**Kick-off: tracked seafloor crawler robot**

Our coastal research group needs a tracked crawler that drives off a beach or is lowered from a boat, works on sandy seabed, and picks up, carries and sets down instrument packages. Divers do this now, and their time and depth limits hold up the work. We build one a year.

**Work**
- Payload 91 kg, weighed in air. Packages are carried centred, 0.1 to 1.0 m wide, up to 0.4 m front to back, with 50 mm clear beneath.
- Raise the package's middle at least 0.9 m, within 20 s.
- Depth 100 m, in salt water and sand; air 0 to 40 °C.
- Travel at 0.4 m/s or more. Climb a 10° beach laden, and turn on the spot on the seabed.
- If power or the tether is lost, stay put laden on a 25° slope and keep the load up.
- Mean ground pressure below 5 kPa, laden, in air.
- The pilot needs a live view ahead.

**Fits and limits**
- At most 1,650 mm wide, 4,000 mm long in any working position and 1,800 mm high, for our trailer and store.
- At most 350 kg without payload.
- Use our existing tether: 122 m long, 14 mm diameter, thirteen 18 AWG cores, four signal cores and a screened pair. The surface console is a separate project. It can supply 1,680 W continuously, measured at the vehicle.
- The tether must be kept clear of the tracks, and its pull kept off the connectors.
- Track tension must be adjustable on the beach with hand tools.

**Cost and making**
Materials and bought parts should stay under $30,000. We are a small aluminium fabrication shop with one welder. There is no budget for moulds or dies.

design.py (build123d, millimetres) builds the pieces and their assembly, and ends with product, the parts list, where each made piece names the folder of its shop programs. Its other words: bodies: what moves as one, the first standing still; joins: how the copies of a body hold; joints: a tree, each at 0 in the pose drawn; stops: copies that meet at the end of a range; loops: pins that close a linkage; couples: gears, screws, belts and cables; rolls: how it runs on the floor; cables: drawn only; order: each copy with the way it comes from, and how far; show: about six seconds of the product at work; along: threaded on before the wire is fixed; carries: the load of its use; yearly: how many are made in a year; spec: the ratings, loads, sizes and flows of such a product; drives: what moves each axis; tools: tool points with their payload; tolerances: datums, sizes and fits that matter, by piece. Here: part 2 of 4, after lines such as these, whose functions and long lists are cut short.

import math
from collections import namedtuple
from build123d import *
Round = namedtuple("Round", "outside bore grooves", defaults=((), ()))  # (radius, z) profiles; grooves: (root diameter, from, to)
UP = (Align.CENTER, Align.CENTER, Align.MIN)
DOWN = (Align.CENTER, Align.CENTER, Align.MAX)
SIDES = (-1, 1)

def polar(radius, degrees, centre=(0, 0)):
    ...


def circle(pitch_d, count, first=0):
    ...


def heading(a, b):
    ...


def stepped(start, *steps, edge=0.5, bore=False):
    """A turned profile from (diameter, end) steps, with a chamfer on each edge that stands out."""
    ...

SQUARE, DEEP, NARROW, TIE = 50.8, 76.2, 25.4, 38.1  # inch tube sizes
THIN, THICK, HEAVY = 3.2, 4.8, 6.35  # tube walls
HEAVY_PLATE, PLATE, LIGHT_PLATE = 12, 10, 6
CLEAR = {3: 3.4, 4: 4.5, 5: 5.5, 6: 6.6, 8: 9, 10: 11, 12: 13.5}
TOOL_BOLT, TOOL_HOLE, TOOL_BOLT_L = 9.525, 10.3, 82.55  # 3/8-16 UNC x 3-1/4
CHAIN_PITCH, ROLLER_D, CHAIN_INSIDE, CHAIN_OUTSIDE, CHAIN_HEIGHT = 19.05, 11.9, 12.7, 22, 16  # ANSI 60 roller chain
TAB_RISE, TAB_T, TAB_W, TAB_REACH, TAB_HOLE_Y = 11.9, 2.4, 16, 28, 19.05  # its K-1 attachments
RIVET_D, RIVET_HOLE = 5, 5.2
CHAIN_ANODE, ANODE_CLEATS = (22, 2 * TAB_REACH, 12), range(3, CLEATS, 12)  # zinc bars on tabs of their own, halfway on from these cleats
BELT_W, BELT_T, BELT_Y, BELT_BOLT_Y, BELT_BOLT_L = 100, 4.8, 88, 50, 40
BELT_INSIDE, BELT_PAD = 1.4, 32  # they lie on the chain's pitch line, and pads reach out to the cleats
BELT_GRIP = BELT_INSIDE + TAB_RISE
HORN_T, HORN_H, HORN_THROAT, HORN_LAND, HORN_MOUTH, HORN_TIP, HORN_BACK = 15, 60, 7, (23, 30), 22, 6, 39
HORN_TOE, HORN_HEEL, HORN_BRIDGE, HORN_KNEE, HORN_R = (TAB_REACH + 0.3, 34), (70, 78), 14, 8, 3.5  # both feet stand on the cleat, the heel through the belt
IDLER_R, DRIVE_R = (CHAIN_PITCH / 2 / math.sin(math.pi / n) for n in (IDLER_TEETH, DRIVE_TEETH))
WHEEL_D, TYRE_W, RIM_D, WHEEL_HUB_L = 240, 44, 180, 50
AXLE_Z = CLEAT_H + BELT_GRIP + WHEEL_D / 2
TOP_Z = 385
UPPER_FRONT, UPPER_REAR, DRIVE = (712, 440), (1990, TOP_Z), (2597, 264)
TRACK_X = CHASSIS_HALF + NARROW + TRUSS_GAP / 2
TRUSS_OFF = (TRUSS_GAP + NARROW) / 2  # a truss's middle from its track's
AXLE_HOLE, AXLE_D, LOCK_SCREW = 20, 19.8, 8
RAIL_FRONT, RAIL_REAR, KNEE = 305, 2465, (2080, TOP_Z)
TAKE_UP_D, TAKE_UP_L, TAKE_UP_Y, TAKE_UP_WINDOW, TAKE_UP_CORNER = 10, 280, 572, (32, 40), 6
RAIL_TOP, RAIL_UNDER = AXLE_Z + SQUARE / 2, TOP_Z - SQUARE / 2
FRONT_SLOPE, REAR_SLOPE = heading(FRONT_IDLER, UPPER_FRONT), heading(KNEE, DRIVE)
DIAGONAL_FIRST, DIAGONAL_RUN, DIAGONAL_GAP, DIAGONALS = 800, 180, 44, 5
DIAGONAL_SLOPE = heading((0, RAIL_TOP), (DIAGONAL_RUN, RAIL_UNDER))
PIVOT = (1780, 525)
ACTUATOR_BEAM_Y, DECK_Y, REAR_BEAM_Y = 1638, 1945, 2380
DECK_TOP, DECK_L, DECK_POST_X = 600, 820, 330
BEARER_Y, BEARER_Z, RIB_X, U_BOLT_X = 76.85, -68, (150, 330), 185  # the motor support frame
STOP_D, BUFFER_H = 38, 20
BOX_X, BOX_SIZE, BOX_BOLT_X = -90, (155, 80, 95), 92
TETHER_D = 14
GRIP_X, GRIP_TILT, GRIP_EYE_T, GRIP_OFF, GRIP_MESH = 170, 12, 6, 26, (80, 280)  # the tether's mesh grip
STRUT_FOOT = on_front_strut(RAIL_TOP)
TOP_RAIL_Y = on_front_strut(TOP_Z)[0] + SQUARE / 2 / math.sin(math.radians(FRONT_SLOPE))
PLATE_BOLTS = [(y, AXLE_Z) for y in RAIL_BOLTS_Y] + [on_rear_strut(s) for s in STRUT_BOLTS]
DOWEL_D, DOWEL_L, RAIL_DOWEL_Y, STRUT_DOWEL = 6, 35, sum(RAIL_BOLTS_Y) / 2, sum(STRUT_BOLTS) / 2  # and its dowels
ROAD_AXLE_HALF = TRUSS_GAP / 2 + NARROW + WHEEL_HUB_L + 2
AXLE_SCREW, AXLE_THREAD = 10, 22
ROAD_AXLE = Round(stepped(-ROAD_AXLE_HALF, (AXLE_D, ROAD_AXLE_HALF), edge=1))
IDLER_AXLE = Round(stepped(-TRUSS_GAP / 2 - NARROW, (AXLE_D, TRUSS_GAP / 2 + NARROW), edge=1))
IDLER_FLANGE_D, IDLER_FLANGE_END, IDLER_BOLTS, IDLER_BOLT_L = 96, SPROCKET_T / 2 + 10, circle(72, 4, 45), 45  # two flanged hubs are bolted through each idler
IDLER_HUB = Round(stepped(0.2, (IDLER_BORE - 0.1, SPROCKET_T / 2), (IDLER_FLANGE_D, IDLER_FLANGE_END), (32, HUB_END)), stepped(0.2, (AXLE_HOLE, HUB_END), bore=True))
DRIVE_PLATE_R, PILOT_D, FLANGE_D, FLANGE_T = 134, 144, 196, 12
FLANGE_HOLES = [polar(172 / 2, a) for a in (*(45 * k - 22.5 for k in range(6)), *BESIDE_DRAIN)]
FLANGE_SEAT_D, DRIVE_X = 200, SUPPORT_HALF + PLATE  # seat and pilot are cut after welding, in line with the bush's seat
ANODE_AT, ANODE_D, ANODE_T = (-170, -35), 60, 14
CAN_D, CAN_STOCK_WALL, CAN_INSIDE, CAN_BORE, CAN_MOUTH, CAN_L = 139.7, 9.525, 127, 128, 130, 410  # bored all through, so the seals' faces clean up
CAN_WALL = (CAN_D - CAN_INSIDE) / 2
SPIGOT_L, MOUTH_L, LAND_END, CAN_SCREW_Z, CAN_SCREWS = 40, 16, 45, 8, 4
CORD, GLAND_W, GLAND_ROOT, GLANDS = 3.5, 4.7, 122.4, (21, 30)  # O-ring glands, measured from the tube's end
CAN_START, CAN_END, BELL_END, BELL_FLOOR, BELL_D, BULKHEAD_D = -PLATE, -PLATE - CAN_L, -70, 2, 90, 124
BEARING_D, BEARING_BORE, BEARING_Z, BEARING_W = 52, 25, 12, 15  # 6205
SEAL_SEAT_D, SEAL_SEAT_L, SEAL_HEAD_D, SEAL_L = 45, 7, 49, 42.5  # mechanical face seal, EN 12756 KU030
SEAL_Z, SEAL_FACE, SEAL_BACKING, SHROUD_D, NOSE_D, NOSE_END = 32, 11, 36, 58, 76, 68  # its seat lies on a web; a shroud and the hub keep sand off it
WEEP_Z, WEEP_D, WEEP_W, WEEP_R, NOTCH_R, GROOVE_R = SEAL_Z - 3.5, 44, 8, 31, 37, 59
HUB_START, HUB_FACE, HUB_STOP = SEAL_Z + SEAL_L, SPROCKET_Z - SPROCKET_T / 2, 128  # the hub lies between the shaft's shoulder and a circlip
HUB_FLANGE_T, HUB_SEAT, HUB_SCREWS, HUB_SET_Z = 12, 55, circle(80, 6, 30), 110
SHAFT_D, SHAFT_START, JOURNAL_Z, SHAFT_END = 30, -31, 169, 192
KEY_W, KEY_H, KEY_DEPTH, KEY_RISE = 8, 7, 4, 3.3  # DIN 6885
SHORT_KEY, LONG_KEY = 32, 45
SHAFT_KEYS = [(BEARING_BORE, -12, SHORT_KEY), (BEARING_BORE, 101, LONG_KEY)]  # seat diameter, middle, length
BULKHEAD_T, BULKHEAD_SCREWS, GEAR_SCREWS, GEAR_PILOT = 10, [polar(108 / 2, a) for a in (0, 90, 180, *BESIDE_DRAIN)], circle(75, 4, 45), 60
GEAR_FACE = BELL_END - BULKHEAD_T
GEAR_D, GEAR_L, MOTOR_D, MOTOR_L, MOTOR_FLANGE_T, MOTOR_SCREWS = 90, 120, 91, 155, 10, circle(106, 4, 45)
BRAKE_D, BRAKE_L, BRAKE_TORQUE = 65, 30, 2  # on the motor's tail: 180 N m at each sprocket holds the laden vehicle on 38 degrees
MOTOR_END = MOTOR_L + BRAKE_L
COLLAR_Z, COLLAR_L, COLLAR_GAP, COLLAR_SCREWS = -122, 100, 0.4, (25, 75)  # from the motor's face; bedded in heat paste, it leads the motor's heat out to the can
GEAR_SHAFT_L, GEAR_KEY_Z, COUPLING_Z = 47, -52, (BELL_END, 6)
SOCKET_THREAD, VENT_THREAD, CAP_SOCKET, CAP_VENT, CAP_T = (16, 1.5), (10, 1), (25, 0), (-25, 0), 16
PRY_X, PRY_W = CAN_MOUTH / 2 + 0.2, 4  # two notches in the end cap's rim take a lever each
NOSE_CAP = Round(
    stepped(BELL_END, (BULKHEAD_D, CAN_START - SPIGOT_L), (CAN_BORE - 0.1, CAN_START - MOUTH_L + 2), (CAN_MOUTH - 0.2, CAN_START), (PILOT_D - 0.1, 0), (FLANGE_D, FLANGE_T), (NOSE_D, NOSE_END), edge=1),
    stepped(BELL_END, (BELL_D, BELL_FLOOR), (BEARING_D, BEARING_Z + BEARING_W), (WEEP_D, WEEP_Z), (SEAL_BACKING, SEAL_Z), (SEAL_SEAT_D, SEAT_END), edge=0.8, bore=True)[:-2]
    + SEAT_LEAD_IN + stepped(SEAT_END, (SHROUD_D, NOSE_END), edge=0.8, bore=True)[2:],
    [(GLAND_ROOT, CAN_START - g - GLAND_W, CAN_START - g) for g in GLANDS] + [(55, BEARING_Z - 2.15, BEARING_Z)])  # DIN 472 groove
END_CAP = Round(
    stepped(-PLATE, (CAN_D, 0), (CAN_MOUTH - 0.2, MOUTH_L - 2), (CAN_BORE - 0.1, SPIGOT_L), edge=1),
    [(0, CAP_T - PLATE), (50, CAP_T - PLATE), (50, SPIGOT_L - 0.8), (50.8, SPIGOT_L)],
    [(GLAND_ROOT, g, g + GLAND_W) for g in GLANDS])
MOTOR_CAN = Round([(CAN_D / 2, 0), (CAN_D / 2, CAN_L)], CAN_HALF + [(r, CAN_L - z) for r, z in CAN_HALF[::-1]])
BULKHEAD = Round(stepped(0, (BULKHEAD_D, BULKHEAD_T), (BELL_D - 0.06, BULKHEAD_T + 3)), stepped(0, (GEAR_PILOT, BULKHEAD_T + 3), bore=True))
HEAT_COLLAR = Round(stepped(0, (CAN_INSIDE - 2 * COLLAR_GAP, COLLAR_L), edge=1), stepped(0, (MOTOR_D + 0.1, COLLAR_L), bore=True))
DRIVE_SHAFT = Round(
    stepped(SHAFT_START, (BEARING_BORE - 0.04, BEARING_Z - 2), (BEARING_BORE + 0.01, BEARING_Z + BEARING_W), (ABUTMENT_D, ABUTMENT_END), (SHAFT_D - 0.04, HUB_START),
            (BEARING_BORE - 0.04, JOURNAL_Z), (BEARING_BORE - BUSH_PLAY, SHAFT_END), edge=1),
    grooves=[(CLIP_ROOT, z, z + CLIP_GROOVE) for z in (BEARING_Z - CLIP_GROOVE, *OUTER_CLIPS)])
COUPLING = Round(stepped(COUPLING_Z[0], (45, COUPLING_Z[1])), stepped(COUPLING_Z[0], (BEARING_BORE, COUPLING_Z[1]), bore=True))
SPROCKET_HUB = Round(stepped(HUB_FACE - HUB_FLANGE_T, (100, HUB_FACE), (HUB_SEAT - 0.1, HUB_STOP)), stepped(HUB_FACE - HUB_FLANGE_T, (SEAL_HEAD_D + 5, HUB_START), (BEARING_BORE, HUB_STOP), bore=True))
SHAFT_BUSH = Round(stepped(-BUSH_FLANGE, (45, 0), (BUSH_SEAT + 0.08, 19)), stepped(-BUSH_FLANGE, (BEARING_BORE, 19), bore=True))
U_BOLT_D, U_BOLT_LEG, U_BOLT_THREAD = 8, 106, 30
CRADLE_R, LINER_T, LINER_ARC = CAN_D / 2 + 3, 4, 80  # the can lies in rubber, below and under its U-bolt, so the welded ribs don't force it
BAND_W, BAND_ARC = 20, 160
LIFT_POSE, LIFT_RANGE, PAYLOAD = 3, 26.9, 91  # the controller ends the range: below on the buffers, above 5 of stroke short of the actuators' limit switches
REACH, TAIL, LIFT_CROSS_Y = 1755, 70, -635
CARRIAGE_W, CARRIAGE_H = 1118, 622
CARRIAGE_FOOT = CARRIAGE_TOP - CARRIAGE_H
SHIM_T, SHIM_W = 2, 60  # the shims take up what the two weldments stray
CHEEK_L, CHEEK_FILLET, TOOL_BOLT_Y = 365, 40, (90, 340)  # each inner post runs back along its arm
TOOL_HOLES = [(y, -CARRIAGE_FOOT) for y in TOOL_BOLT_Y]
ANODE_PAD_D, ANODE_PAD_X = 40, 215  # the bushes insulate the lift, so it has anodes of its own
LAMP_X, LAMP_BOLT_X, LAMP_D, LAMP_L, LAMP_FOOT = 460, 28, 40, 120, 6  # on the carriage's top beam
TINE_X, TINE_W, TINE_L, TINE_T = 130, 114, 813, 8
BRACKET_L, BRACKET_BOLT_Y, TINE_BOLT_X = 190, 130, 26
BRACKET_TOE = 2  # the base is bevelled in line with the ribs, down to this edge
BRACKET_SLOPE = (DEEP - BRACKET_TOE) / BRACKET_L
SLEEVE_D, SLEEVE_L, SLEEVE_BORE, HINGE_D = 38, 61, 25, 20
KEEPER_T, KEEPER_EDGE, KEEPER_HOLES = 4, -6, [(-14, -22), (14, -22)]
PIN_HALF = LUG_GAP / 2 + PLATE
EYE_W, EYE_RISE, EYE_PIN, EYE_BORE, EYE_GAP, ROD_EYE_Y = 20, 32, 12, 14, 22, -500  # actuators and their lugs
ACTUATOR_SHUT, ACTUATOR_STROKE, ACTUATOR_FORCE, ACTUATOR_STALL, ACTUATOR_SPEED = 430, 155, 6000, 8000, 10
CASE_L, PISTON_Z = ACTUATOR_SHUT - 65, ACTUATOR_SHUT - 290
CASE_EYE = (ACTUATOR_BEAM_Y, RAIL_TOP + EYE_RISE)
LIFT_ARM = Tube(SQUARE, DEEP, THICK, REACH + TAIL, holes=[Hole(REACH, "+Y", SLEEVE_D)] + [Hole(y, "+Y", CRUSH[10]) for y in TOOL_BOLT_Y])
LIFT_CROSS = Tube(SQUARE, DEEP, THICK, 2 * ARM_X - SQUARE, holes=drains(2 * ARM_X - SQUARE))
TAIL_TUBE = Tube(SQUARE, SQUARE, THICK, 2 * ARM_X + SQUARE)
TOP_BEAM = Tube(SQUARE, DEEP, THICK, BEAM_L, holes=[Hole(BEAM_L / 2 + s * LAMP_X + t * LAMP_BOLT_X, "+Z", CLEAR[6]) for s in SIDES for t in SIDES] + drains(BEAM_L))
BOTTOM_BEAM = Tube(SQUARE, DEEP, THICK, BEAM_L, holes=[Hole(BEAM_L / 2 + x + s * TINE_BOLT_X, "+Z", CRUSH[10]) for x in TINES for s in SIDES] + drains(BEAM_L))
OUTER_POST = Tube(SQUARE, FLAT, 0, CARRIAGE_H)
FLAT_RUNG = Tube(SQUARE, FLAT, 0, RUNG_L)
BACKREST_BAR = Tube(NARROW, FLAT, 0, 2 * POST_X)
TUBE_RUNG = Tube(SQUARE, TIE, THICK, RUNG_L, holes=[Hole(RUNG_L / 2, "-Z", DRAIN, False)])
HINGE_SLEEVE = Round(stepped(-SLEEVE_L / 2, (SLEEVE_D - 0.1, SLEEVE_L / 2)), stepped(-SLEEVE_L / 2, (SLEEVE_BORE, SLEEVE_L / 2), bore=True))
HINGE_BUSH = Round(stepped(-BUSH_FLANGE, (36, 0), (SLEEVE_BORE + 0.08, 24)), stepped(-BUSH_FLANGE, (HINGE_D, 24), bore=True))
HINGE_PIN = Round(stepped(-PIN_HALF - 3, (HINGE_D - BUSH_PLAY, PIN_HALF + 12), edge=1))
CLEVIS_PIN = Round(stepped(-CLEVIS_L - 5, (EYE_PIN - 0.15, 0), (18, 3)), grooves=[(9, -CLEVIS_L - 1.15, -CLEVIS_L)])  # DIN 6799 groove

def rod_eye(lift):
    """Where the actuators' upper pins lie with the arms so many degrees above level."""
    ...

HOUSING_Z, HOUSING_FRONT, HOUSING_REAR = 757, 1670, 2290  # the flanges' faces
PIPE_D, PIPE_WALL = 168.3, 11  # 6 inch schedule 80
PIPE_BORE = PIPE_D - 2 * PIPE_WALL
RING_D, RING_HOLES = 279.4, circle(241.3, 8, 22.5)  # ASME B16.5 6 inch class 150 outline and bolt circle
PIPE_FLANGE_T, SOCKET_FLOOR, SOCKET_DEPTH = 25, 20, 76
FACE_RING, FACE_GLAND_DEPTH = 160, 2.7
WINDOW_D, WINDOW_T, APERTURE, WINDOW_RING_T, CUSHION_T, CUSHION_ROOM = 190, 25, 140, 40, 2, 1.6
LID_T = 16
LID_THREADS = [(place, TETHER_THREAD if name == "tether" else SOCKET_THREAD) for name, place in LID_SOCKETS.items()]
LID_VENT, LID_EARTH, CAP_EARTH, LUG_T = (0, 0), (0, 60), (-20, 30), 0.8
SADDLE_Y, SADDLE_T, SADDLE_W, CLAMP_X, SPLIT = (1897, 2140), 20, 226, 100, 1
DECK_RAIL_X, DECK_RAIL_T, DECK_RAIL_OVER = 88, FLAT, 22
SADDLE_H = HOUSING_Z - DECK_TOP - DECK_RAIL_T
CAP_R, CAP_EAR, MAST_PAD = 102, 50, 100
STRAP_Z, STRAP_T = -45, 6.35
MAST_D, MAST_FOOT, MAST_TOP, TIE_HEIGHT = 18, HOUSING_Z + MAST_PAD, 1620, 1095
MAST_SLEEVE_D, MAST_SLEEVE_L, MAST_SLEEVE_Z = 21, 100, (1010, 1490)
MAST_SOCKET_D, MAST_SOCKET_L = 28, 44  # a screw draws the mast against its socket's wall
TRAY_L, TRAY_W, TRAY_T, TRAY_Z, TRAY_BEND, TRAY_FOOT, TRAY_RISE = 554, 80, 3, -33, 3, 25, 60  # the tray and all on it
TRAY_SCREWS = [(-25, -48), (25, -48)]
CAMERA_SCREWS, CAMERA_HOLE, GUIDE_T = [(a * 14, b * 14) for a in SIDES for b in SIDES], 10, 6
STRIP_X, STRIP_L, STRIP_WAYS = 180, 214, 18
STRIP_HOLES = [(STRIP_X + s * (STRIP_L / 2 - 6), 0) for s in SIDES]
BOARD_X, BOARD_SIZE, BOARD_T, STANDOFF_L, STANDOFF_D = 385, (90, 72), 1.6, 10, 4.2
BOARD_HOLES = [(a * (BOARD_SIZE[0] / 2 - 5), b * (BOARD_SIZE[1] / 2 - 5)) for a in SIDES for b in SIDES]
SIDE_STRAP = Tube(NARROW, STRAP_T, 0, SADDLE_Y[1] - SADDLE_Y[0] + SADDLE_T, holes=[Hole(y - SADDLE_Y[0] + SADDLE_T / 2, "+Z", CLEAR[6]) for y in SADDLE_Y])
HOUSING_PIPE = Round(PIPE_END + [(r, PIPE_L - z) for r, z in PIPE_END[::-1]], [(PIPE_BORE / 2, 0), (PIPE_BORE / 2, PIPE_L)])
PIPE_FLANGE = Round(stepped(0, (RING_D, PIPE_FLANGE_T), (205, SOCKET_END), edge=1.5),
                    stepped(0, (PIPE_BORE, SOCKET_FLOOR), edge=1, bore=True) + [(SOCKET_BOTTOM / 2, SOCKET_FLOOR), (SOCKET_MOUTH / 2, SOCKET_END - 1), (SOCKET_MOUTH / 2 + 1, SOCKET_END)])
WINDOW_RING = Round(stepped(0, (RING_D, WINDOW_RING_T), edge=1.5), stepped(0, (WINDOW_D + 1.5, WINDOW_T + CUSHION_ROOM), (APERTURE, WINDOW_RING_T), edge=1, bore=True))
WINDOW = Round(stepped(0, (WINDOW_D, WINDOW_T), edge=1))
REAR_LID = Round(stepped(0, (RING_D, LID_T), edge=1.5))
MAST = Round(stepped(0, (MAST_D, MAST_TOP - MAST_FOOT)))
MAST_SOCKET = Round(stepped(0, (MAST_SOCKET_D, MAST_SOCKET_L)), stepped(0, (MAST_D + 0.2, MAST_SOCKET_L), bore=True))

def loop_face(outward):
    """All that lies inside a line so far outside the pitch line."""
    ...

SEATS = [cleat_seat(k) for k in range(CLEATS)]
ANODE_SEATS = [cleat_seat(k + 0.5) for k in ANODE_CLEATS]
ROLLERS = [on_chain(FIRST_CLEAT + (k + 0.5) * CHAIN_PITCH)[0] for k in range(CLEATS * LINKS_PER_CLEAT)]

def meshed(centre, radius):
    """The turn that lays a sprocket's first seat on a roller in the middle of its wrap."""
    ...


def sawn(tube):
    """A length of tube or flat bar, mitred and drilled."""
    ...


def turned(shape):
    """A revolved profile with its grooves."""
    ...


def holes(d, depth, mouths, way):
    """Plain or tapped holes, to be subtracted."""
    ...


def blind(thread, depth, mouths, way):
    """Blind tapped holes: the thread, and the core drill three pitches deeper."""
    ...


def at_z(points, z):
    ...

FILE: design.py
def make_idler_hub():
    with BuildPart() as hub:
        add(turned(IDLER_HUB))
        add(holes(CLEAR[6], IDLER_FLANGE_END, at_z(IDLER_BOLTS, 0), (0, 0, 1)), mode=Mode.SUBTRACT)
    return hub.part


AXLE_LOCKS = [(0, AXLE_D / 2, s * TRUSS_OFF) for s in SIDES]


def make_idler_axle():
    with BuildPart() as axle:
        add(turned(IDLER_AXLE))
        add(holes(LOCK_SCREW, AXLE_D, AXLE_LOCKS, (0, -1, 0)), mode=Mode.SUBTRACT)
    return axle.part


def wheel_axle(cross_thread):
    with BuildPart() as axle:
        add(turned(ROAD_AXLE))
        add(holes(cross_thread, AXLE_D, AXLE_LOCKS, (0, -1, 0)), mode=Mode.SUBTRACT)
        for s in SIDES:
            add(blind(AXLE_SCREW, AXLE_THREAD, [(0, 0, s * ROAD_AXLE_HALF)], (0, 0, -s)), mode=Mode.SUBTRACT)
    return axle.part


def make_road_axle():
    return wheel_axle(LOCK_SCREW)


def make_front_axle():
    return wheel_axle(TAKE_UP_D)


# ================================================================ track drive
CAN_WAYS = circle(2, CAN_SCREWS)  # the radial screws' directions: a key reaches each past the bearers
CAN_THREAD, CAN_SINK, SINK_D = 9, 0.3, 11.2
BULKHEAD_THREAD, LID_THREAD = 14, 9


def make_nose_cap():
    with BuildPart() as cap:
        add(turned(NOSE_CAP))
        with BuildSketch(Plane.XY.offset(BELL_FLOOR)):
            with Locations((0, -WEEP_R / 2)):
                SlotOverall(WEEP_R, WEEP_W, rotation=90)
        extrude(amount=WEEP_Z - BELL_FLOOR, mode=Mode.SUBTRACT)
        add(holes(CLEAR[6], FLANGE_T, at_z(FLANGE_HOLES, 0), (0, 0, 1)), mode=Mode.SUBTRACT)
        add(blind(6, BULKHEAD_THREAD, at_z(BULKHEAD_SCREWS, BELL_END), (0, 0, 1)), mode=Mode.SUBTRACT)
        for u, v in CAN_WAYS:
            add(blind(5, CAN_THREAD, [(u * CAN_MOUTH / 2, v * CAN_MOUTH / 2, CAN_START - CAN_SCREW_Z)], (-u, -v, 0)), mode=Mode.SUBTRACT)
    return cap.part


def make_end_cap():
    with BuildPart() as cap:
        add(turned(END_CAP))
        with PolarLocations(PRY_X, 2):
            Box(CAN_WALL, CAN_D, PRY_W, align=(Align.MIN, Align.CENTER, Align.MAX), mode=Mode.SUBTRACT)
        for (d, _), place in ((SOCKET_THREAD, CAP_SOCKET), (VENT_THREAD, CAP_VENT)):
            add(holes(d, CAP_T, [(*place, -PLATE)], (0, 0, 1)), mode=Mode.SUBTRACT)
        add(blind(4, LID_THREAD, [(*CAP_EARTH, CAP_T - PLATE)], (0, 0, -1)), mode=Mode.SUBTRACT)
        for u, v in CAN_WAYS:
            add(blind(5, CAN_THREAD, [(u * CAN_MOUTH / 2, v * CAN_MOUTH / 2, CAN_SCREW_Z)], (-u, -v, 0)), mode=Mode.SUBTRACT)
    return cap.part


def make_motor_can():
    with BuildPart() as can:
        add(turned(MOTOR_CAN))
        for z in (CAN_SCREW_Z, CAN_L - CAN_SCREW_Z):
            for u, v in CAN_WAYS:
                with Locations(Plane((u * CAN_D / 2, v * CAN_D / 2, z), z_dir=(u, v, 0))):
                    CounterSinkHole(CLEAR[5] / 2, SINK_D / 2 + CAN_SINK, CAN_WALL, 90)
    return can.part


def make_bulkhead():
    with BuildPart() as plate:
        add(turned(BULKHEAD))
        with BuildSketch():
            with Locations((0, -BULKHEAD_D / 2)):
                SlotOverall(BULKHEAD_D - 2 * NOTCH_R, WEEP_W, rotation=90)
        extrude(amount=BULKHEAD_T + 3, mode=Mode.SUBTRACT)
        add(holes(CLEAR[6], BULKHEAD_T + 3, at_z(BULKHEAD_SCREWS + GEAR_SCREWS, 0), (0, 0, 1)), mode=Mode.SUBTRACT)
    return plate.part


COLLAR_HOLES = [(0, CAN_INSIDE / 2 - COLLAR_GAP, z) for z in COLLAR_SCREWS]


def make_heat_collar():
    with BuildPart() as collar:
        add(turned(HEAT_COLLAR))
        with BuildSketch():
            with Locations((0, -GROOVE_R)):
                Rectangle(WEEP_W, WEEP_W, align=(Align.CENTER, Align.MAX))
        extrude(amount=COLLAR_L, mode=Mode.SUBTRACT)
        add(holes(6, CAN_INSIDE / 2, COLLAR_HOLES, (0, -1, 0)), mode=Mode.SUBTRACT)
    return collar.part


def keyseat(d, middle, length):
    """The floor of a keyseat on the +X side of a shaft."""
    return Plane((d / 2 - KEY_DEPTH, 0, middle), x_dir=(0, 0, 1), z_dir=(1, 0, 0)) * Face(Wire(SlotOverall(length, KEY_W, mode=Mode.PRIVATE).edges()))


def make_drive_shaft():
    seats = [keyseat(*key) for key in SHAFT_KEYS]
    with BuildPart() as shaft:
        add(turned(DRIVE_SHAFT))
        extrude(seats, KEY_H, dir=(1, 0, 0), mode=Mode.SUBTRACT)
    return shaft.part


def keyed(shape, bore, outside, screw_z):
    """A hub with a keyway on its +X side and an M6 set screw over the key."""
    with BuildPart() as hub:
        add(turned(shape))
        with BuildSketch(Plane.XY.offset(shape.bore[0][1])):
            Rectangle(bore / 2 + KEY_RISE, KEY_W, align=(Align.MIN, Align.CENTER))
        extrude(amount=shape.bore[-1][1] - shape.bore[0][1], mode=Mode.SUBTRACT)
        add(holes(6, outside / 2, [(outside / 2, 0, screw_z)], (-1, 0, 0)), mode=Mode.SUBTRACT)
    return hub.part


def make_coupling():
    return keyed(COUPLING, BEARING_BORE, 45, GEAR_KEY_Z)


def make_sprocket_hub():
    with BuildPart() as hub:
        add(keyed(SPROCKET_HUB, BEARING_BORE, HUB_SEAT, HUB_SET_Z))
        add(holes(6, HUB_FLANGE_T, at_z(HUB_SCREWS, HUB_FACE), (0, 0, -1)), mode=Mode.SUBTRACT)
    return hub.part


def make_shaft_bush():
    return turned(SHAFT_BUSH)


def make_u_bolt():
    with BuildPart() as bolt:
        with BuildLine():
            Line((-BEARER_Y, -U_BOLT_LEG), (-BEARER_Y, 0))
            ThreePointArc((-BEARER_Y, 0), (0, BEARER_Y), (BEARER_Y, 0))
            Line((BEARER_Y, 0), (BEARER_Y, -U_BOLT_LEG))
        with BuildSketch(Plane((-BEARER_Y, -U_BOLT_LEG, 0), z_dir=(0, 1, 0))):
            Circle(U_BOLT_D / 2)
        sweep()
    return bolt.part


# ================================================================ lift and fork
BRACKET_HOLES = [(s * TINE_BOLT_X, -BRACKET_BOLT_Y) for s in SIDES]
TINE_HOLES = BRACKET_HOLES + [(s * TINE_BOLT_X, SQUARE / 2) for s in SIDES]


def make_lift_arm():
    return sawn(LIFT_ARM)


def make_top_beam():
    return sawn(TOP_BEAM)


def make_bottom_beam():
    return sawn(BOTTOM_BEAM)


def make_outer_post():
    return sawn(OUTER_POST)


def make_inner_post():
    """X runs rearward from the carriage's face, Y up from its foot."""
    top = CARRIAGE_H - DEEP
    with BuildPart() as post:
        with BuildSketch() as outline:
            Polygon((0, DEEP), (SQUARE, DEEP), (SQUARE, top - DEEP), (CHEEK_L, top - DEEP), (CHEEK_L, top), (0, top), align=None)
            fillet(outline.vertices().group_by(Axis.X)[1].sort_by(Axis.Y)[-1], CHEEK_FILLET)
            fillet(outline.vertices().group_by(Axis.X)[-1], 10)
            with Locations(*TOOL_HOLES):
                Circle(TOOL_HOLE / 2, mode=Mode.SUBTRACT)
        extrude(amount=HEAVY_PLATE)
    return post.part


def make_carriage_shim():
    with BuildPart() as shim:
        with BuildSketch():
            with Locations((sum(TOOL_BOLT_Y) / 2, -CARRIAGE_FOOT)):
                RectangleRounded(2 * CHEEK_L - sum(TOOL_BOLT_Y), SHIM_W, 5)
            with Locations(*TOOL_HOLES):
                Circle(CLEAR[10] / 2, mode=Mode.SUBTRACT)
        extrude(amount=SHIM_T)
    return shim.part


def make_anode_pad():
    with BuildPart() as pad:
        with BuildSketch():
            Circle(ANODE_PAD_D / 2)
        extrude(amount=HEAVY_PLATE)
        add(holes(6, HEAVY_PLATE, [(0, 0, 0)], (0, 0, 1)), mode=Mode.SUBTRACT)
    return pad.part


def make_flat_rung():
    return sawn(FLAT_RUNG)


def make_backrest_bar():
    return sawn(BACKREST_BAR)


def make_tube_rung():
    return sawn(TUBE_RUNG)


def make_lift_cross_tube():
    return sawn(LIFT_CROSS)


def make_tail_tube():
    return sawn(TAIL_TUBE)


def make_tine():
    with BuildPart() as tine:
        with BuildSketch() as outline:
            with Locations((0, SQUARE)):
                Rectangle(TINE_W, TINE_L + SQUARE, align=(Align.CENTER, Align.MAX))
            fillet(outline.vertices(), 3)
            with Locations(*TINE_HOLES):
                Circle(CLEAR[10] / 2, mode=Mode.SUBTRACT)
        extrude(amount=TINE_T)
    return tine.part


def make_bracket_base():
    with BuildPart() as base:
        with BuildSketch():
            Rectangle(TINE_W, BRACKET_L, align=(Align.CENTER, Align.MAX))
            with Locations(*BRACKET_HOLES):
                Circle(CLEAR[10] / 2, mode=Mode.SUBTRACT)
        extrude(amount=LIGHT_PLATE)
        with BuildSketch(Plane.YZ):
            Polygon((-BRACKET_L, BRACKET_TOE), (0, DEEP), (-BRACKET_L, DEEP), align=None)
        extrude(amount=TINE_W / 2, both=True, mode=Mode.SUBTRACT)
    return base.part


def make_bracket_rib():
    nose = LIGHT_PLATE / BRACKET_SLOPE - BRACKET_L
    with BuildPart() as rib:
        with BuildSketch():
            Polygon((0, 0), (0, DEEP - LIGHT_PLATE), (nose, BRACKET_TOE), (nose, 0), align=None)
        extrude(amount=LIGHT_PLATE)
    return rib.part


def make_hinge_sleeve():
    return turned(HINGE_SLEEVE)


def make_hinge_bush():
    return turned(HINGE_BUSH)


KEEPER_SLOT = KEEPER_T + 0.4


def make_hinge_pin():
    with BuildPart() as pin:
        add(turned(HINGE_PIN))
        with Locations((0, KEEPER_EDGE, PIN_HALF - 0.2)):
            Box(HINGE_D, HINGE_D, KEEPER_SLOT, align=(Align.CENTER, Align.MAX, Align.MIN), mode=Mode.SUBTRACT)
    return pin.part


def make_keeper():
    with BuildPart() as keeper:
        with BuildSketch() as outline:
            with Locations((0, KEEPER_EDGE)):
                Rectangle(48, 26, align=(Align.CENTER, Align.MAX))
            fillet(outline.vertices(), 3)
            with Locations(*KEEPER_HOLES):
                Circle(CLEAR[6] / 2, mode=Mode.SUBTRACT)
        extrude(amount=KEEPER_T)
    return keeper.part


def make_clevis_pin():
    return turned(CLEVIS_PIN)


# ================================================================ camera housing
def make_housing_pipe():
    return turned(HOUSING_PIPE)


FACE_GLAND = (FACE_RING / 2, FACE_RING / 2 + GLAND_W)  # the ring lies on the inner wall, where the sea presses it


def make_pipe_flange():
    with BuildPart() as flange:
        add(turned(PIPE_FLANGE))
        with BuildSketch():
            Circle(FACE_GLAND[1])
            Circle(FACE_GLAND[0], mode=Mode.SUBTRACT)
        extrude(amount=FACE_GLAND_DEPTH, mode=Mode.SUBTRACT)
        add(holes(CLEAR[12], PIPE_FLANGE_T, at_z(RING_HOLES, 0), (0, 0, 1)), mode=Mode.SUBTRACT)
    return flange.part


def make_window_ring():
    with BuildPart() as ring:
        add(turned(WINDOW_RING))
        add(holes(CLEAR[12], WINDOW_RING_T, at_z(RING_HOLES, 0), (0, 0, 1)), mode=Mode.SUBTRACT)
    return ring.part


def make_window():
    return turned(WINDOW)


def make_window_cushion():
    with BuildPart() as cushion:
        with BuildSketch():
            Circle(WINDOW_D / 2 + 0.5)
            Circle(APERTURE / 2 + 3, mode=Mode.SUBTRACT)
        extrude(amount=CUSHION_T)
    return cushion.part


def make_rear_lid():
    with BuildPart() as lid:
        add(turned(REAR_LID))
        add(holes(CLEAR[12], LID_T, at_z(RING_HOLES, 0), (0, 0, 1)), mode=Mode.SUBTRACT)
        for place, (d, _) in LID_THREADS:
            add(holes(d, LID_T, [(*place, 0)], (0, 0, 1)), mode=Mode.SUBTRACT)
        add(holes(VENT_THREAD[0], LID_T, [(*LID_VENT, 0)], (0, 0, 1)), mode=Mode.SUBTRACT)
        add(blind(4, LID_THREAD, at_z(TRAY_SCREWS + [LID_EARTH], 0), (0, 0, 1)), mode=Mode.SUBTRACT)
    return lid.part


SADDLE_THREADS = [(8, 23, [(s * CLAMP_X, -SPLIT, SADDLE_T / 2) for s in SIDES], (0, -1, 0)), (8, 19, [(s * DECK_RAIL_X, -SADDLE_H, SADDLE_T / 2) for s in SIDES], (0, 1, 0))] + [
    (6, 13, [(s * SADDLE_W / 2, STRAP_Z, SADDLE_T / 2)], (-s, 0, 0)) for s in SIDES]


def make_saddle():
    with BuildPart() as saddle:
        with BuildSketch():
            with Locations((0, -SPLIT)):
                Rectangle(SADDLE_W, SADDLE_H - SPLIT, align=(Align.CENTER, Align.MAX))
            Circle(PIPE_D / 2, mode=Mode.SUBTRACT)
            with Locations((0, -SADDLE_H)):
                RectangleRounded(140, 100, 20, mode=Mode.SUBTRACT)
        extrude(amount=SADDLE_T)
        for thread in SADDLE_THREADS:
            add(blind(*thread), mode=Mode.SUBTRACT)
    return saddle.part


CAP_HOLES = [(s * CLAMP_X, CAP_EAR, SADDLE_T / 2) for s in SIDES]


def saddle_cap(pad):
    with BuildPart() as cap:
        with BuildSketch():
            Circle(CAP_R)
            Rectangle(SADDLE_W, 2 * CAP_EAR)
            if pad:
                Rectangle(SADDLE_W, 2 * MAST_PAD, mode=Mode.INTERSECT)
            Circle(PIPE_D / 2, mode=Mode.SUBTRACT)
            with Locations((0, SPLIT)):
                Rectangle(2 * SADDLE_W, SADDLE_W, align=(Align.CENTER, Align.MAX), mode=Mode.SUBTRACT)
        extrude(amount=SADDLE_T)
        add(holes(CLEAR[8], CAP_EAR, CAP_HOLES, (0, -1, 0)), mode=Mode.SUBTRACT)
    return cap.part


def make_saddle_cap():
    return saddle_cap(pad=False)


def make_mast_cap():
    return saddle_cap(pad=True)


def make_side_strap():
    return sawn(SIDE_STRAP)


def make_mast():
    with BuildPart() as mast:
        add(turned(MAST))
        add(holes(6, MAST_D, [(0, MAST_D / 2, MAST_SOCKET_L / 2)], (0, -1, 0)), mode=Mode.SUBTRACT)
    return mast.part


def make_mast_socket():
    with BuildPart() as socket:
        add(turned(MAST_SOCKET))
        add(holes(CLEAR[6], MAST_SOCKET_D / 2, [(0, MAST_SOCKET_D / 2, MAST_SOCKET_L / 2)], (0, -1, 0)), mode=Mode.SUBTRACT)
    return socket.part


def make_tray():
    """Along +X from the lid: a foot turned down, and a flange turned up for the camera."""
    t = TRAY_T
    with BuildPart() as tray:
        with BuildSketch(Plane.XZ) as side:
            Polygon((0, -TRAY_FOOT), (t, -TRAY_FOOT), (t, 0), (TRAY_L, 0), (TRAY_L, TRAY_RISE), (TRAY_L - t, TRAY_RISE), (TRAY_L - t, t), (0, t), align=None)
            for corners, radius in ((((t, 0), (TRAY_L - t, t)), TRAY_BEND), (((0, t), (TRAY_L, 0)), TRAY_BEND + t)):
                fillet([v for v in side.vertices() if any(math.dist((v.X, v.Y), c) < 0.01 for c in corners)], radius)
        extrude(amount=TRAY_W / 2, both=True)
        add(holes(CLEAR[4], t, [(0, y, z - TRAY_Z) for y, z in TRAY_SCREWS], (1, 0, 0)), mode=Mode.SUBTRACT)
        add(holes(CLEAR[3], t, [(TRAY_L, y, z - TRAY_Z) for y, z in CAMERA_SCREWS], (-1, 0, 0)), mode=Mode.SUBTRACT)
        add(holes(CAMERA_HOLE, t, [(TRAY_L, 0, -TRAY_Z)], (-1, 0, 0)), mode=Mode.SUBTRACT)
        add(holes(CLEAR[4], t, at_z(STRIP_HOLES, 0), (0, 0, 1)), mode=Mode.SUBTRACT)
        add(holes(STANDOFF_D, t, [(BOARD_X + x, y, 0) for x, y in BOARD_HOLES], (0, 0, 1)), mode=Mode.SUBTRACT)
    return tray.part


def make_tray_guide():
    with BuildPart() as guide:
        with BuildSketch():
            Circle(PIPE_BORE / 2 - 1.5)  # extruded pipe may be 2.6 under its nominal bore
            Circle(CLEAR[CAMERA_HOLE] / 2, mode=Mode.SUBTRACT)
            with Locations(*CAMERA_SCREWS):
                Circle(CLEAR[4] / 2, mode=Mode.SUBTRACT)
            with PolarLocations(48, 6):
                Circle(16, mode=Mode.SUBTRACT)
        extrude(amount=GUIDE_T)
    return guide.part


def make_camera_board():
    with BuildPart() as board:
        with BuildSketch():
            Rectangle(*BOARD_SIZE)
            with Locations(*BOARD_HOLES):
                Circle(1.6, mode=Mode.SUBTRACT)
        extrude(amount=BOARD_T)
    return board.part


# ================================================================ bought parts
HEXAGONS = {4: (7, 2.8, 3.2, 5), 5: (8, 3.5, 4.7, 6.2), 6: (10, 4, 5.2, 7), 8: (13, 5.3, 6.8, 9.2), 10: (16, 6.4, 8.4, 11.4), 12: (18, 7.5, 10.8, 14.4), TOOL_BOLT: (14.3, 6, 8.3, 11.5)}  # flats, head, nut, lock nut
CAP_HEADS = {3: (5.5, 2.5), 4: (7, 3), 5: (8.5, 4), 6: (10, 5), 8: (13, 6)}  # head, key
WASHERS = {6: (6.4, 12, 1.6), 8: (8.4, 16, 1.6), 10: (10.5, 20, 2), 12: (13, 24, 2.5)}
AXLE_WASHER, RAIL_WASHER = (10.5, 30, 2.5), (8.4, 24, 2)  # ISO 7093; the smaller one spans a rail from wall to wall


def ring(bore, outside, width):
    with BuildPart() as part:
        with BuildSketch():
            Circle(outside / 2)
            Circle(bore / 2, mode=Mode.SUBTRACT)
        extrude(amount=width)
    return part.part


def hex_bolt(d, length):
    with BuildPart() as bolt:
        with BuildSketch():
            RegularPolygon(HEXAGONS[d][0] / 2, 6, major_radius=False)
        extrude(amount=HEXAGONS[d][1])
        Cylinder(d / 2, length, align=DOWN)
    return bolt.part


def plain_nut(d):
    with BuildPart() as part:
        with BuildSketch():
            RegularPolygon(HEXAGONS[d][0] / 2, 6, major_radius=False)
            Circle(d / 2, mode=Mode.SUBTRACT)
        extrude(amount=HEXAGONS[d][2])
    return part.part


def make_take_up_rod():
    with BuildPart() as rod:
        Cylinder(TAKE_UP_D / 2, TAKE_UP_L, align=DOWN)
    return rod.part


def lock_nut(d):
    flats, _, height, over_collar = HEXAGONS[d]
    with BuildPart() as part:
        with BuildSketch():
            RegularPolygon(flats / 2, 6, major_radius=False)
        extrude(amount=height)
        Cylinder(0.46 * flats, over_collar, align=UP)
        Cylinder(d / 2, over_collar, align=UP, mode=Mode.SUBTRACT)
    return part.part


FLANGED_D, FLANGED_T = 14.2, 1.5  # DIN 6921 and DIN 6926, M6


def flange_bolt(length):
    with BuildPart() as bolt:
        add(hex_bolt(6, length - FLANGED_T).moved(Pos(0, 0, FLANGED_T)))
        Cylinder(FLANGED_D / 2, FLANGED_T, align=UP)
        Cylinder(3, length, align=DOWN)
    return bolt.part


def make_flange_nut():
    with BuildPart() as nut:
        add(ring(6, FLANGED_D, FLANGED_T))
        add(lock_nut(6).moved(Pos(0, 0, FLANGED_T)))
    return nut.part


def make_dowel():
    return turned(Round(stepped(0, (DOWEL_D, DOWEL_L), edge=0.6)))


def cap_screw(d, length):
    head, key = CAP_HEADS[d]
    with BuildPart() as screw:
        Cylinder(head / 2, d, align=UP)
        Cylinder(d / 2, length, align=DOWN)
        with BuildSketch(Plane.XY.offset(d)):
            RegularPolygon(key / 2, 6, major_radius=False)
        extrude(amount=-0.55 * d, mode=Mode.SUBTRACT)
    return screw.part


def countersunk_screw(d, length):
    with BuildPart() as screw:
        Cone(d / 2, SINK_D / 2, (SINK_D - d) / 2, align=DOWN)
        Cylinder(d / 2, length, align=DOWN)
        with BuildSketch():
            RegularPolygon(1.5, 6, major_radius=False)
        extrude(amount=-2.2, mode=Mode.SUBTRACT)
    return screw.part


def set_screw(d, length):
    with BuildPart() as screw:
        Cylinder(d / 2, length, align=DOWN)
        with BuildSketch():
            RegularPolygon(d / 4, 6, major_radius=False)
        extrude(amount=-d / 2, mode=Mode.SUBTRACT)
    return screw.part


SCREWS = {  # all A4 stainless
    "Stop bolt, thread lock": ("ISO4017", 8, 55),
    "Axle lock screw, thread lock": ("ISO4762", 8, 35),
    "Axle bolt, thread lock": ("ISO4017", 10, 20),
    "Can screw, thread lock": ("ISO10642", 5, 12),
    "Set screw, thread lock": ("ISO4026", 6, 8),
    "Collar screw, thread lock": ("ISO4026", 6, 16),
    "Gearbox screw, thread lock": ("ISO4762", 6, 25),
    "Bulkhead screw, thread lock": ("ISO4762", 6, 20),
    "Motor screw, thread lock": ("ISO4762", 5, 20),
    "Flange screw, thread lock": ("ISO4762", 6, 20),
    "Sprocket screw, thread lock": ("ISO4762", 6, 20),
    "Plate bolt": ("ISO4017", 8, 50),
    "Anode screw": ("ISO4762", 6, 25),
    "Chain anode screw": ("ISO4762", 5, 25),
    "Keeper screw, thread lock": ("ISO4762", 6, 12),
    "Bracket bolt": ("ISO4017", 10, 30),
    "Tine bolt": ("ISO4017", 10, 120),
    "Saddle bolt, thread lock": ("ISO4017", 8, 25),
    "Clamp screw, thread lock": ("ISO4762", 8, 70),
    "Strap screw, thread lock": ("ISO4762", 6, 16),
    "Window bolt": ("ISO4017", 12, 90),
    "Lid bolt": ("ISO4017", 12, 65),
    "Tray screw, thread lock": ("ISO4762", 4, 10),
    "Camera screw, thread lock": ("ISO4762", 3, 16),
    "Strip screw": ("ISO4762", 4, 20),
    "Earth screw": ("ISO4762", 4, 8),
    "Board screw, thread lock": ("ISO4762", 3, 8),
    "Grip bolt": ("ISO4017", 10, 80),
    "Mast screw, thread lock": ("ISO4762", 6, 20),
    "Box screw": ("ISO4762", 6, 70),
    "Lamp screw": ("ISO4762", 6, 90),
}


def screw(name):
    standard, d, length = SCREWS[name]
    return {"ISO4017": hex_bolt, "ISO4762": cap_screw, "ISO10642": countersunk_screw, "ISO4026": set_screw}[standard](d, length)


def make_rivet():
    grip = THIN + TAB_T
    with BuildPart() as rivet:
        Cone(4.35, 1.8, 3, align=UP)
        Cylinder(RIVET_D / 2, grip, align=DOWN)
        with Locations((0, 0, -grip)):
            Cone(1.8, 4.35, 3, align=DOWN)
    return rivet.part


def o_ring(bore):
    with BuildPart() as seal:
        Torus((bore + CORD) / 2, CORD / 2)
    return seal.part


def circlip(bore, outside, width):
    with BuildPart() as clip:
        add(ring(bore, outside, width))
        Box(outside, bore / 5, width, align=(Align.MIN, Align.CENTER, Align.MIN), mode=Mode.SUBTRACT)
    return clip.part


def make_seal_seat():
    """The still face in its rubber cup, which is 2 thick; drawn as one."""
    return turned(Round(stepped(0, (SEAL_SEAT_D + 0.8, SEAL_SEAT_L), (40, SEAL_FACE), edge=0), [(SHAFT_D / 2 + 0.75, z) for z in (0, SEAL_FACE)]))


def make_seal_head():
    """The turning face, its spring, and the bellows that grips the shaft; drawn as one."""
    return turned(Round(stepped(SEAL_FACE, (40, SEAL_FACE + 3), (SEAL_HEAD_D, SEAL_L), edge=0), [(SHAFT_D / 2 - 0.4, z) for z in (SEAL_FACE, SEAL_L)]))


def make_e_clip():
    with BuildPart() as clip:
        add(ring(9, 18.5, 1.1))
        Box(18.5, 7.6, 1.1, align=(Align.MIN, Align.CENTER, Align.MIN), mode=Mode.SUBTRACT)
    return clip.part


def key(length):
    with BuildPart() as part:
        with BuildSketch():
            SlotOverall(length, KEY_W)
        extrude(amount=KEY_H)
    return part.part

def make_chain():
    plates = loop_face(CHAIN_HEIGHT / 2) - loop_face(-CHAIN_HEIGHT / 2)
    with BuildPart() as tab:
        with Locations((0, CHAIN_OUTSIDE / 2 - TAB_T, 0)):
            Box(TAB_W, TAB_REACH - CHAIN_OUTSIDE / 2 + TAB_T, TAB_T, align=(Align.CENTER, Align.MIN, Align.MAX))
            Box(TAB_W, TAB_T - 0.2, TAB_RISE / 2, align=(Align.CENTER, Align.MIN, Align.MAX))
        add(holes(RIVET_HOLE, TAB_T, [(0, TAB_HOLE_Y, 0)], (0, 0, -1)), mode=Mode.SUBTRACT)
    with BuildPart() as chain:
        for s in SIDES:
            extrude(Pos(0, 0, s * CHAIN_INSIDE / 2) * plates, (CHAIN_OUTSIDE - CHAIN_INSIDE) / 2, dir=(0, 0, s))
        with Locations(*ROLLERS):
            Cylinder(ROLLER_D / 2, CHAIN_INSIDE + 2)
        add([seat * Rot(0, 0, turn) * tab.part for seat in SEATS + ANODE_SEATS for turn in (0, 180)])
    return chain.part


def make_belt():
    """Drawn about its own middle, with the holes for the horns' bolts and heels toward -Z."""
    section = loop_face(BELT_T - BELT_INSIDE) - loop_face(-BELT_INSIDE)
    with BuildPart() as belt:
        extrude(section, BELT_W / 2, both=True)
        with Locations(*SEATS):
            Box(BELT_PAD, BELT_W, TAB_RISE - BELT_INSIDE, align=DOWN)
        with Locations(*[Pos(0, 0, BELT_BOLT_Y - BELT_Y) * seat for seat in SEATS]):
            Cylinder(CLEAR[6] / 2, BELT_GRIP + 1, align=DOWN, mode=Mode.SUBTRACT)
        near, far = HORN_HEEL[0] - HORN_R, HORN_HEEL[1] + 0.5
        with Locations(*[Pos(0, 0, (near + far) / 2 - BELT_Y) * seat for seat in SEATS]):
            Box(HORN_T + 0.5, far - near, BELT_GRIP + 1, align=DOWN, mode=Mode.SUBTRACT)
    return belt.part


def make_other_belt():
    return mirror(make_belt(), Plane.XY)


def make_road_wheel():
    with BuildPart() as wheel:
        add(ring(AXLE_HOLE, 38, WHEEL_HUB_L).moved(Pos(0, 0, -WHEEL_HUB_L / 2)))
        add(ring(RIM_D - 10, RIM_D, TYRE_W - 6).moved(Pos(0, 0, 3 - TYRE_W / 2)))
        add(ring(30, RIM_D - 4, 5).moved(Pos(0, 0, -2.5)))
        with PolarLocations(RIM_D / 4 + 7, 6):
            Box(RIM_D / 2 - 20, 3, 26)
    return wheel.part


def make_tyre():
    with BuildPart() as tyre:
        with BuildSketch(Plane.XZ):
            with Locations(((WHEEL_D + RIM_D) / 4, 0)):
                RectangleRounded((WHEEL_D - RIM_D) / 2, TYRE_W, 10)
        revolve(axis=Axis.Z)
    return tyre.part


def square_flange():
    return Face(Wire.make_rect(MOTOR_D + 1, MOTOR_D + 1)) & Face(Wire.make_circle(59))


def make_gearbox():
    flange = Pos(0, 0, -GEAR_L) * square_flange()
    with BuildPart() as case:
        Cylinder(GEAR_D / 2, GEAR_L, align=DOWN)
        Cylinder(GEAR_PILOT / 2 - 0.02, 4, align=UP)
        extrude(flange, 12, dir=(0, 0, 1))
        add(turned(Round(stepped(-GEAR_L, (50, 4 - GEAR_L), (24.1, -84), (30.1, -70), (60.1, -20), (25.1, 4), edge=0))), mode=Mode.SUBTRACT)
        add(holes(6, 14, at_z(GEAR_SCREWS, 0), (0, 0, -1)) + holes(5, 12, at_z(MOTOR_SCREWS, -GEAR_L), (0, 0, 1)), mode=Mode.SUBTRACT)
    return case.part


def make_gearbox_output():
    seat = keyseat(BEARING_BORE, GEAR_KEY_Z - GEAR_FACE, SHORT_KEY)
    with BuildPart() as output:
        add(turned(Round(stepped(-69.8, (60, -20.2), (BEARING_BORE - 0.02, GEAR_SHAFT_L), edge=0))))
        extrude(seat, KEY_H, dir=(1, 0, 0), mode=Mode.SUBTRACT)
    return output.part


def make_gearbox_input():
    with BuildPart() as sun:
        add(turned(Round(stepped(5 - GEAR_L, (24, -83.8), (30, -70.2), edge=0))))
        add(holes(13.98, 28, [(0, 0, 5 - GEAR_L)], (0, 0, 1)), mode=Mode.SUBTRACT)
    return sun.part


MOTOR_SOCKET, MOTOR_PLUG, TONGUE_L = (26, 16, 10), (24, 14, 10), 7
TONGUE = [(-10, -5), (10, -5), (10, 2), (7, 5), (-10, 5)]  # one corner is cut off as a key


def make_motor():
    flange = square_flange()
    with BuildPart() as case:
        Cylinder(MOTOR_D / 2, MOTOR_L, align=DOWN)
        Cylinder(24.98, 3, align=UP)
        extrude(flange, MOTOR_FLANGE_T, dir=(0, 0, -1))
        with Locations((0, 0, -MOTOR_L)):
            Cylinder(BRAKE_D / 2, BRAKE_L, align=DOWN)
        with Locations((0, 0, -MOTOR_END)):
            Box(*MOTOR_SOCKET, align=DOWN)
        with BuildSketch(Plane.XY.offset(-MOTOR_END - MOTOR_SOCKET[2])):
            Polygon(*TONGUE, align=None)
        extrude(amount=TONGUE_L, mode=Mode.SUBTRACT)
        add(turned(Round(stepped(8 - MOTOR_L, (14.1, 25 - MOTOR_L), (57, -20), (14.1, 3), edge=0))), mode=Mode.SUBTRACT)
        add(holes(CLEAR[5], MOTOR_FLANGE_T, at_z(MOTOR_SCREWS, 0), (0, 0, -1)), mode=Mode.SUBTRACT)
    return case.part


def make_motor_plug():
    with BuildPart() as plug:
        Box(*MOTOR_PLUG, align=DOWN)
        with BuildSketch():
            Polygon(*TONGUE, align=None)
        extrude(amount=TONGUE_L)
    return plug.part


def make_armature():
    return turned(Round(stepped(10 - MOTOR_L, (14, 25.2 - MOTOR_L), (56, -20.2), (14, 30), edge=0)))


ACTUATOR_GLAND = (0, 44, 60)


def make_actuator():
    """From the lower pin along +Z: eye, motor and gear case, screw tube."""
    with BuildPart() as case:
        add(turned(Round(stepped(34, (64, 200), (46, CASE_L), edge=4))))
        with BuildSketch(Plane.YZ):
            Circle(15)
            Rectangle(30, 36, align=(Align.CENTER, Align.MIN))
            Circle(EYE_BORE / 2, mode=Mode.SUBTRACT)
        extrude(amount=EYE_W / 2, both=True)
        add(holes(16, 20, [ACTUATOR_GLAND], (0, -1, 0)))
        add(turned(Round(stepped(PISTON_Z, (30.1, PISTON_Z + 15 + ACTUATOR_STROKE), (22.1, CASE_L), edge=0))), mode=Mode.SUBTRACT)
    return case.part


def make_actuator_rod():
    with BuildPart() as rod:
        add(turned(Round(stepped(PISTON_Z - ACTUATOR_SHUT, (30, PISTON_Z + 15 - ACTUATOR_SHUT), (22, -46), edge=0))))
        with BuildSketch(Plane.YZ):
            Circle(14)
            Rectangle(20, 48, align=(Align.CENTER, Align.MAX))
            Circle(EYE_BORE / 2, mode=Mode.SUBTRACT)
        extrude(amount=EYE_W / 2, both=True)
    return rod.part


SOCKET_HEX, SOCKET_BARREL, BARREL_OVER, PLUG_L = 8, 14, 2, 42


def bulkhead_socket(d):
    with BuildPart() as socket:
        with BuildSketch():
            RegularPolygon(d / 2 + 3, 6, major_radius=False)
        extrude(amount=SOCKET_HEX)
        Cylinder(d / 2, CAP_T, align=DOWN)
        Cylinder((d + BARREL_OVER) / 2, SOCKET_HEX + SOCKET_BARREL, align=UP)
    return socket.part


def cable_plug(d):
    barrel = d + BARREL_OVER
    with BuildPart() as plug:
        add(turned(Round(stepped(0, (barrel + 7, 24), (barrel, PLUG_L), edge=2))))
        Cylinder(barrel / 2, SOCKET_BARREL, align=UP, mode=Mode.SUBTRACT)
    return plug.part


def make_vent_plug():
    with BuildPart() as plug:
        with BuildSketch():
            RegularPolygon(7, 6, major_radius=False)
        extrude(amount=7)
        Cylinder(VENT_THREAD[0] / 2, 12, align=DOWN)
    return plug.part


def make_buffer():
    with BuildPart() as buffer:
        Cylinder(STOP_D / 2, BUFFER_H, align=UP)
        Cylinder(4, 16, align=DOWN)
    return buffer.part


def make_cradle_liner():
    with BuildPart() as liner:
        with BuildSketch(Plane.XZ.rotated((0, 0, -90 - LINER_ARC / 2))):
            with Locations((CRADLE_R, 0)):
                Rectangle(LINER_T, LIGHT_PLATE, align=(Align.MAX, Align.MIN))
        revolve(axis=Axis.Z, revolution_arc=LINER_ARC)
    return liner.part


def make_can_band():
    with BuildPart() as band:
        with BuildSketch(Plane.XZ.rotated((0, 0, 90 - BAND_ARC / 2))):
            with Locations((CAN_D / 2, 0)):
                Rectangle(LINER_T, BAND_W, align=(Align.MIN, Align.CENTER))
        revolve(axis=Axis.Z, revolution_arc=BAND_ARC)
    return band.part


def make_anode():
    with BuildPart() as anode:
        Cone(ANODE_D / 2, ANODE_D / 2 - 5, ANODE_T, align=UP)
        Cylinder(CLEAR[6] / 2, ANODE_T, align=UP, mode=Mode.SUBTRACT)
    return anode.part


def make_chain_anode():
    with BuildPart() as anode:
        with BuildSketch():
            RectangleRounded(*CHAIN_ANODE[:2], 4)
            with GridLocations(0, 2 * TAB_HOLE_Y, 1, 2):
                Circle(CLEAR[5] / 2, mode=Mode.SUBTRACT)
        extrude(amount=CHAIN_ANODE[2])
    return anode.part


BOX_SOCKETS = [(x, -BOX_SIZE[1] / 2 - 18, 30) for x in (-45, 0, 45)]  # their tips


def make_junction_box():
    with BuildPart() as box:
        with BuildSketch():
            RectangleRounded(*BOX_SIZE[:2], 8)
        extrude(amount=BOX_SIZE[2])
        Box(2 * BOX_BOLT_X + 20, 40, 6, align=UP)
        add(holes(18, 18, BOX_SOCKETS, (0, 1, 0)))
        add(holes(CLEAR[6], 6, [(s * BOX_BOLT_X, 0, 0) for s in SIDES], (0, 0, 1)), mode=Mode.SUBTRACT)
    return box.part


def make_tether_grip():
    """An eye about Z, its shank, and the mesh along Y that closes on the tether as it is pulled; the mesh is drawn as a tube."""
    start, end = GRIP_MESH
    with BuildPart() as grip:
        add(ring(CLEAR[10], 24, GRIP_EYE_T))
        with BuildSketch(Plane.YZ):
            edge = GRIP_OFF - TETHER_D / 2 - 0.5
            Polygon((10, 1), (20, 1), (start + 10, edge - 4), (start + 10, edge), (start, edge), (20, 5), (10, 5), align=None)
        extrude(amount=3, both=True)
        with BuildSketch(Plane((0, start, GRIP_OFF), z_dir=(0, 1, 0))):
            Circle(TETHER_D / 2 + 1.5)
            Circle(TETHER_D / 2, mode=Mode.SUBTRACT)
        extrude(amount=end - start)
    return grip.part


TIE_T, TIE_W = 1.3, 4.8
TIE_OFF = (MAST_SLEEVE_D + TETHER_D) / 2 + TIE_T


def make_tether_tie():
    """Crossed between mast and tether."""
    with BuildPart() as tie:
        with BuildSketch():
            for band, mode in ((TIE_T, Mode.ADD), (0, Mode.SUBTRACT)):
                for d, x in ((MAST_SLEEVE_D, 0), (TETHER_D, TIE_OFF)):
                    with Locations((x, 0)):
                        Circle(d / 2 + band, mode=mode)
        extrude(amount=TIE_W / 2, both=True)
    return tie.part


def make_lamp():
    """Its foot lies on the beam, and its lens is flush with the carriage's face, toward -Y."""
    with BuildPart() as lamp:
        Box(2 * LAMP_BOLT_X + 16, SQUARE, LAMP_FOOT, align=UP)
        add(holes(LAMP_D, LAMP_L, [(0, -SQUARE / 2, LAMP_FOOT + LAMP_D / 2 - 1)], (0, 1, 0)))
        add(holes(CLEAR[6], LAMP_FOOT, [(s * LAMP_BOLT_X, 0, 0) for s in SIDES], (0, 0, 1)), mode=Mode.SUBTRACT)
    return lamp.part


def make_camera():
    with BuildPart() as camera:
        Box(38, 38, 28, align=UP)
        Cylinder(9, 50, align=UP)
        add(holes(3, 9, at_z(CAMERA_SCREWS, 0), (0, 0, 1)), mode=Mode.SUBTRACT)
    return camera.part


def make_cable_bushing():
    with BuildPart() as bushing:
        Cylinder(CAMERA_HOLE / 2, TRAY_T + GUIDE_T - 1, align=UP)
        Cylinder(CAMERA_HOLE / 2 + 1.5, 1.5, align=DOWN)
        Cylinder(CAMERA_HOLE / 2 - 1, 20, mode=Mode.SUBTRACT)
    return bushing.part


STRIP_STEP, STRIP_H = 10.5, 10
STRIP_X_OF = [(k - (STRIP_WAYS - 1) / 2) * STRIP_STEP for k in range(STRIP_WAYS)]


def make_barrier_strip():
    with BuildPart() as strip:
        Box(STRIP_L, 26, STRIP_H, align=UP)
        with GridLocations(STRIP_STEP, 0, STRIP_WAYS + 1, 1):
            Box(1.5, 26, STRIP_H + 6, align=UP)
        with GridLocations(STRIP_STEP, 13, STRIP_WAYS, 2):
            Cylinder(3, STRIP_H + 3, align=UP)
        add(holes(CLEAR[4], STRIP_H, [(x - STRIP_X, y, 0) for x, y in STRIP_HOLES], (0, 0, 1)), mode=Mode.SUBTRACT)
    return strip.part


def make_earth_lug():
    with BuildPart() as lug:
        with BuildSketch():
            Circle(4.5)
            Rectangle(13, 4, align=(Align.MIN, Align.CENTER))
            Circle(2.15, mode=Mode.SUBTRACT)
        extrude(amount=LUG_T)
    return lug.part


PROBE = (20, 12, 37)


def make_leak_probe():
    with BuildPart() as probe:
        Box(*PROBE, align=DOWN)
    return probe.part


# ================================================================ where each copy stands
def side(x, point=(0, 0), turn=0):
    """X along the vehicle, Y up, Z across it."""
    return Plane.YZ.location * Pos(*point, x) * Rot(0, 0, turn)


def toward(origin, z_dir, x_dir=None):
    return Plane(origin, x_dir=x_dir, z_dir=z_dir).location


def across(tube, point, x=0, turn=0):
    """A tube that lies across the vehicle, its middle at x."""
    return Pos(x - tube.length / 2, *point) * Rot(turn, 0, 0)


def upright(x, y, z):
    return Pos(x, y, z) * Rot(0, -90, 0)


def spots(frame, points, z, flip=False):
    return [frame * Pos(x, y, z) * Rot(180 * flip, 0, 0) for x, y in points]


def under(places, distance):
    """Nuts and washers at the far end of bolts."""
    return [p * Pos(0, 0, -distance) * Rot(180, 0, 0) for p in places]


def over(places, distance):
    return [p * Pos(0, 0, distance) for p in places]


TRACKS = [s * TRACK_X for s in SIDES]
TRUSSES = [x + s * TRUSS_OFF for x in TRACKS for s in SIDES]
LIFT = Pos(0, *PIVOT) * Rot(-LIFT_POSE, 0, 0)
CARRIAGE = LIFT * Pos(0, -REACH, CARRIAGE_FOOT)
DRIVES = [toward((s * DRIVE_X, *DRIVE), (s, 0, 0), (0, s, 0)) for s in SIDES]
SPROCKET_TURN = meshed(DRIVE, DRIVE_R)
SHAFTS = [d * Rot(0, 0, s * SPROCKET_TURN) for d, s in zip(DRIVES, SIDES)]
FRONT = toward((0, HOUSING_FRONT, HOUSING_Z), (0, -1, 0), (1, 0, 0))  # on the front flange's face, Y up
REAR = toward((0, HOUSING_REAR, HOUSING_Z), (0, 1, 0), (-1, 0, 0))
TRAY = toward((0, HOUSING_REAR, HOUSING_Z + TRAY_Z), (0, 0, 1), (0, -1, 0))
CAMERA = toward((0, HOUSING_REAR - TRAY_L, HOUSING_Z), (0, -1, 0), (1, 0, 0))
SADDLES = [toward((0, y + SADDLE_T / 2, HOUSING_Z), (0, -1, 0), (1, 0, 0)) for y in SADDLE_Y]
ACTUATOR_WAY = (0, *polar(1, heading(CASE_EYE, rod_eye(LIFT_POSE))))
GRIP = toward((GRIP_X, DECK_Y + SQUARE / 2, DECK_TOP - SQUARE / 2), (0, 1, 0), (-1, 0, 0)) * Rot(0, 0, -GRIP_TILT)
ON_KEY = toward((0, 0, 0), (1, 0, 0), (0, 0, 1))

AT = {}
AT["Bottom rail"] = [side(x, (RAIL_FRONT, AXLE_Z)) for x in TRUSSES]
AT["Top rail"] = [side(x, (TOP_RAIL_Y, TOP_Z)) for x in TRUSSES]
AT["Front strut"] = [side(x, STRUT_FOOT, FRONT_SLOPE) for x in TRUSSES]
AT["Rear strut"] = [side(x, KNEE, REAR_SLOPE) for x in TRUSSES]
DIAGONAL_Y = [DIAGONAL_FIRST + k * (DIAGONAL_RUN + DIAGONAL_GAP) for k in range(DIAGONALS)]
AT["Diagonal"] = [side(x, (y, RAIL_TOP), DIAGONAL_SLOPE) if k % 2 else side(x, (y + DIAGONAL_RUN, RAIL_TOP), 180 - DIAGONAL_SLOPE) * Rot(180, 0, 0) for x in TRUSSES for k, y in enumerate(DIAGONAL_Y)]
AT["Rail sleeve"] = [side(x, point) for x in (TRUSSES[0], TRUSSES[-1]) for point in PLATE_BOLTS]
AT["Frame post"] = [side(x, (DECK_Y, RAIL_TOP), 90) for x in TRUSSES]
AT["Take-up stop"] = [toward((x, TAKE_UP_Y + TAKE_UP_WINDOW[0] / 2, AXLE_Z), (0, -1, 0), (1, 0, 0)) for x in TRUSSES]
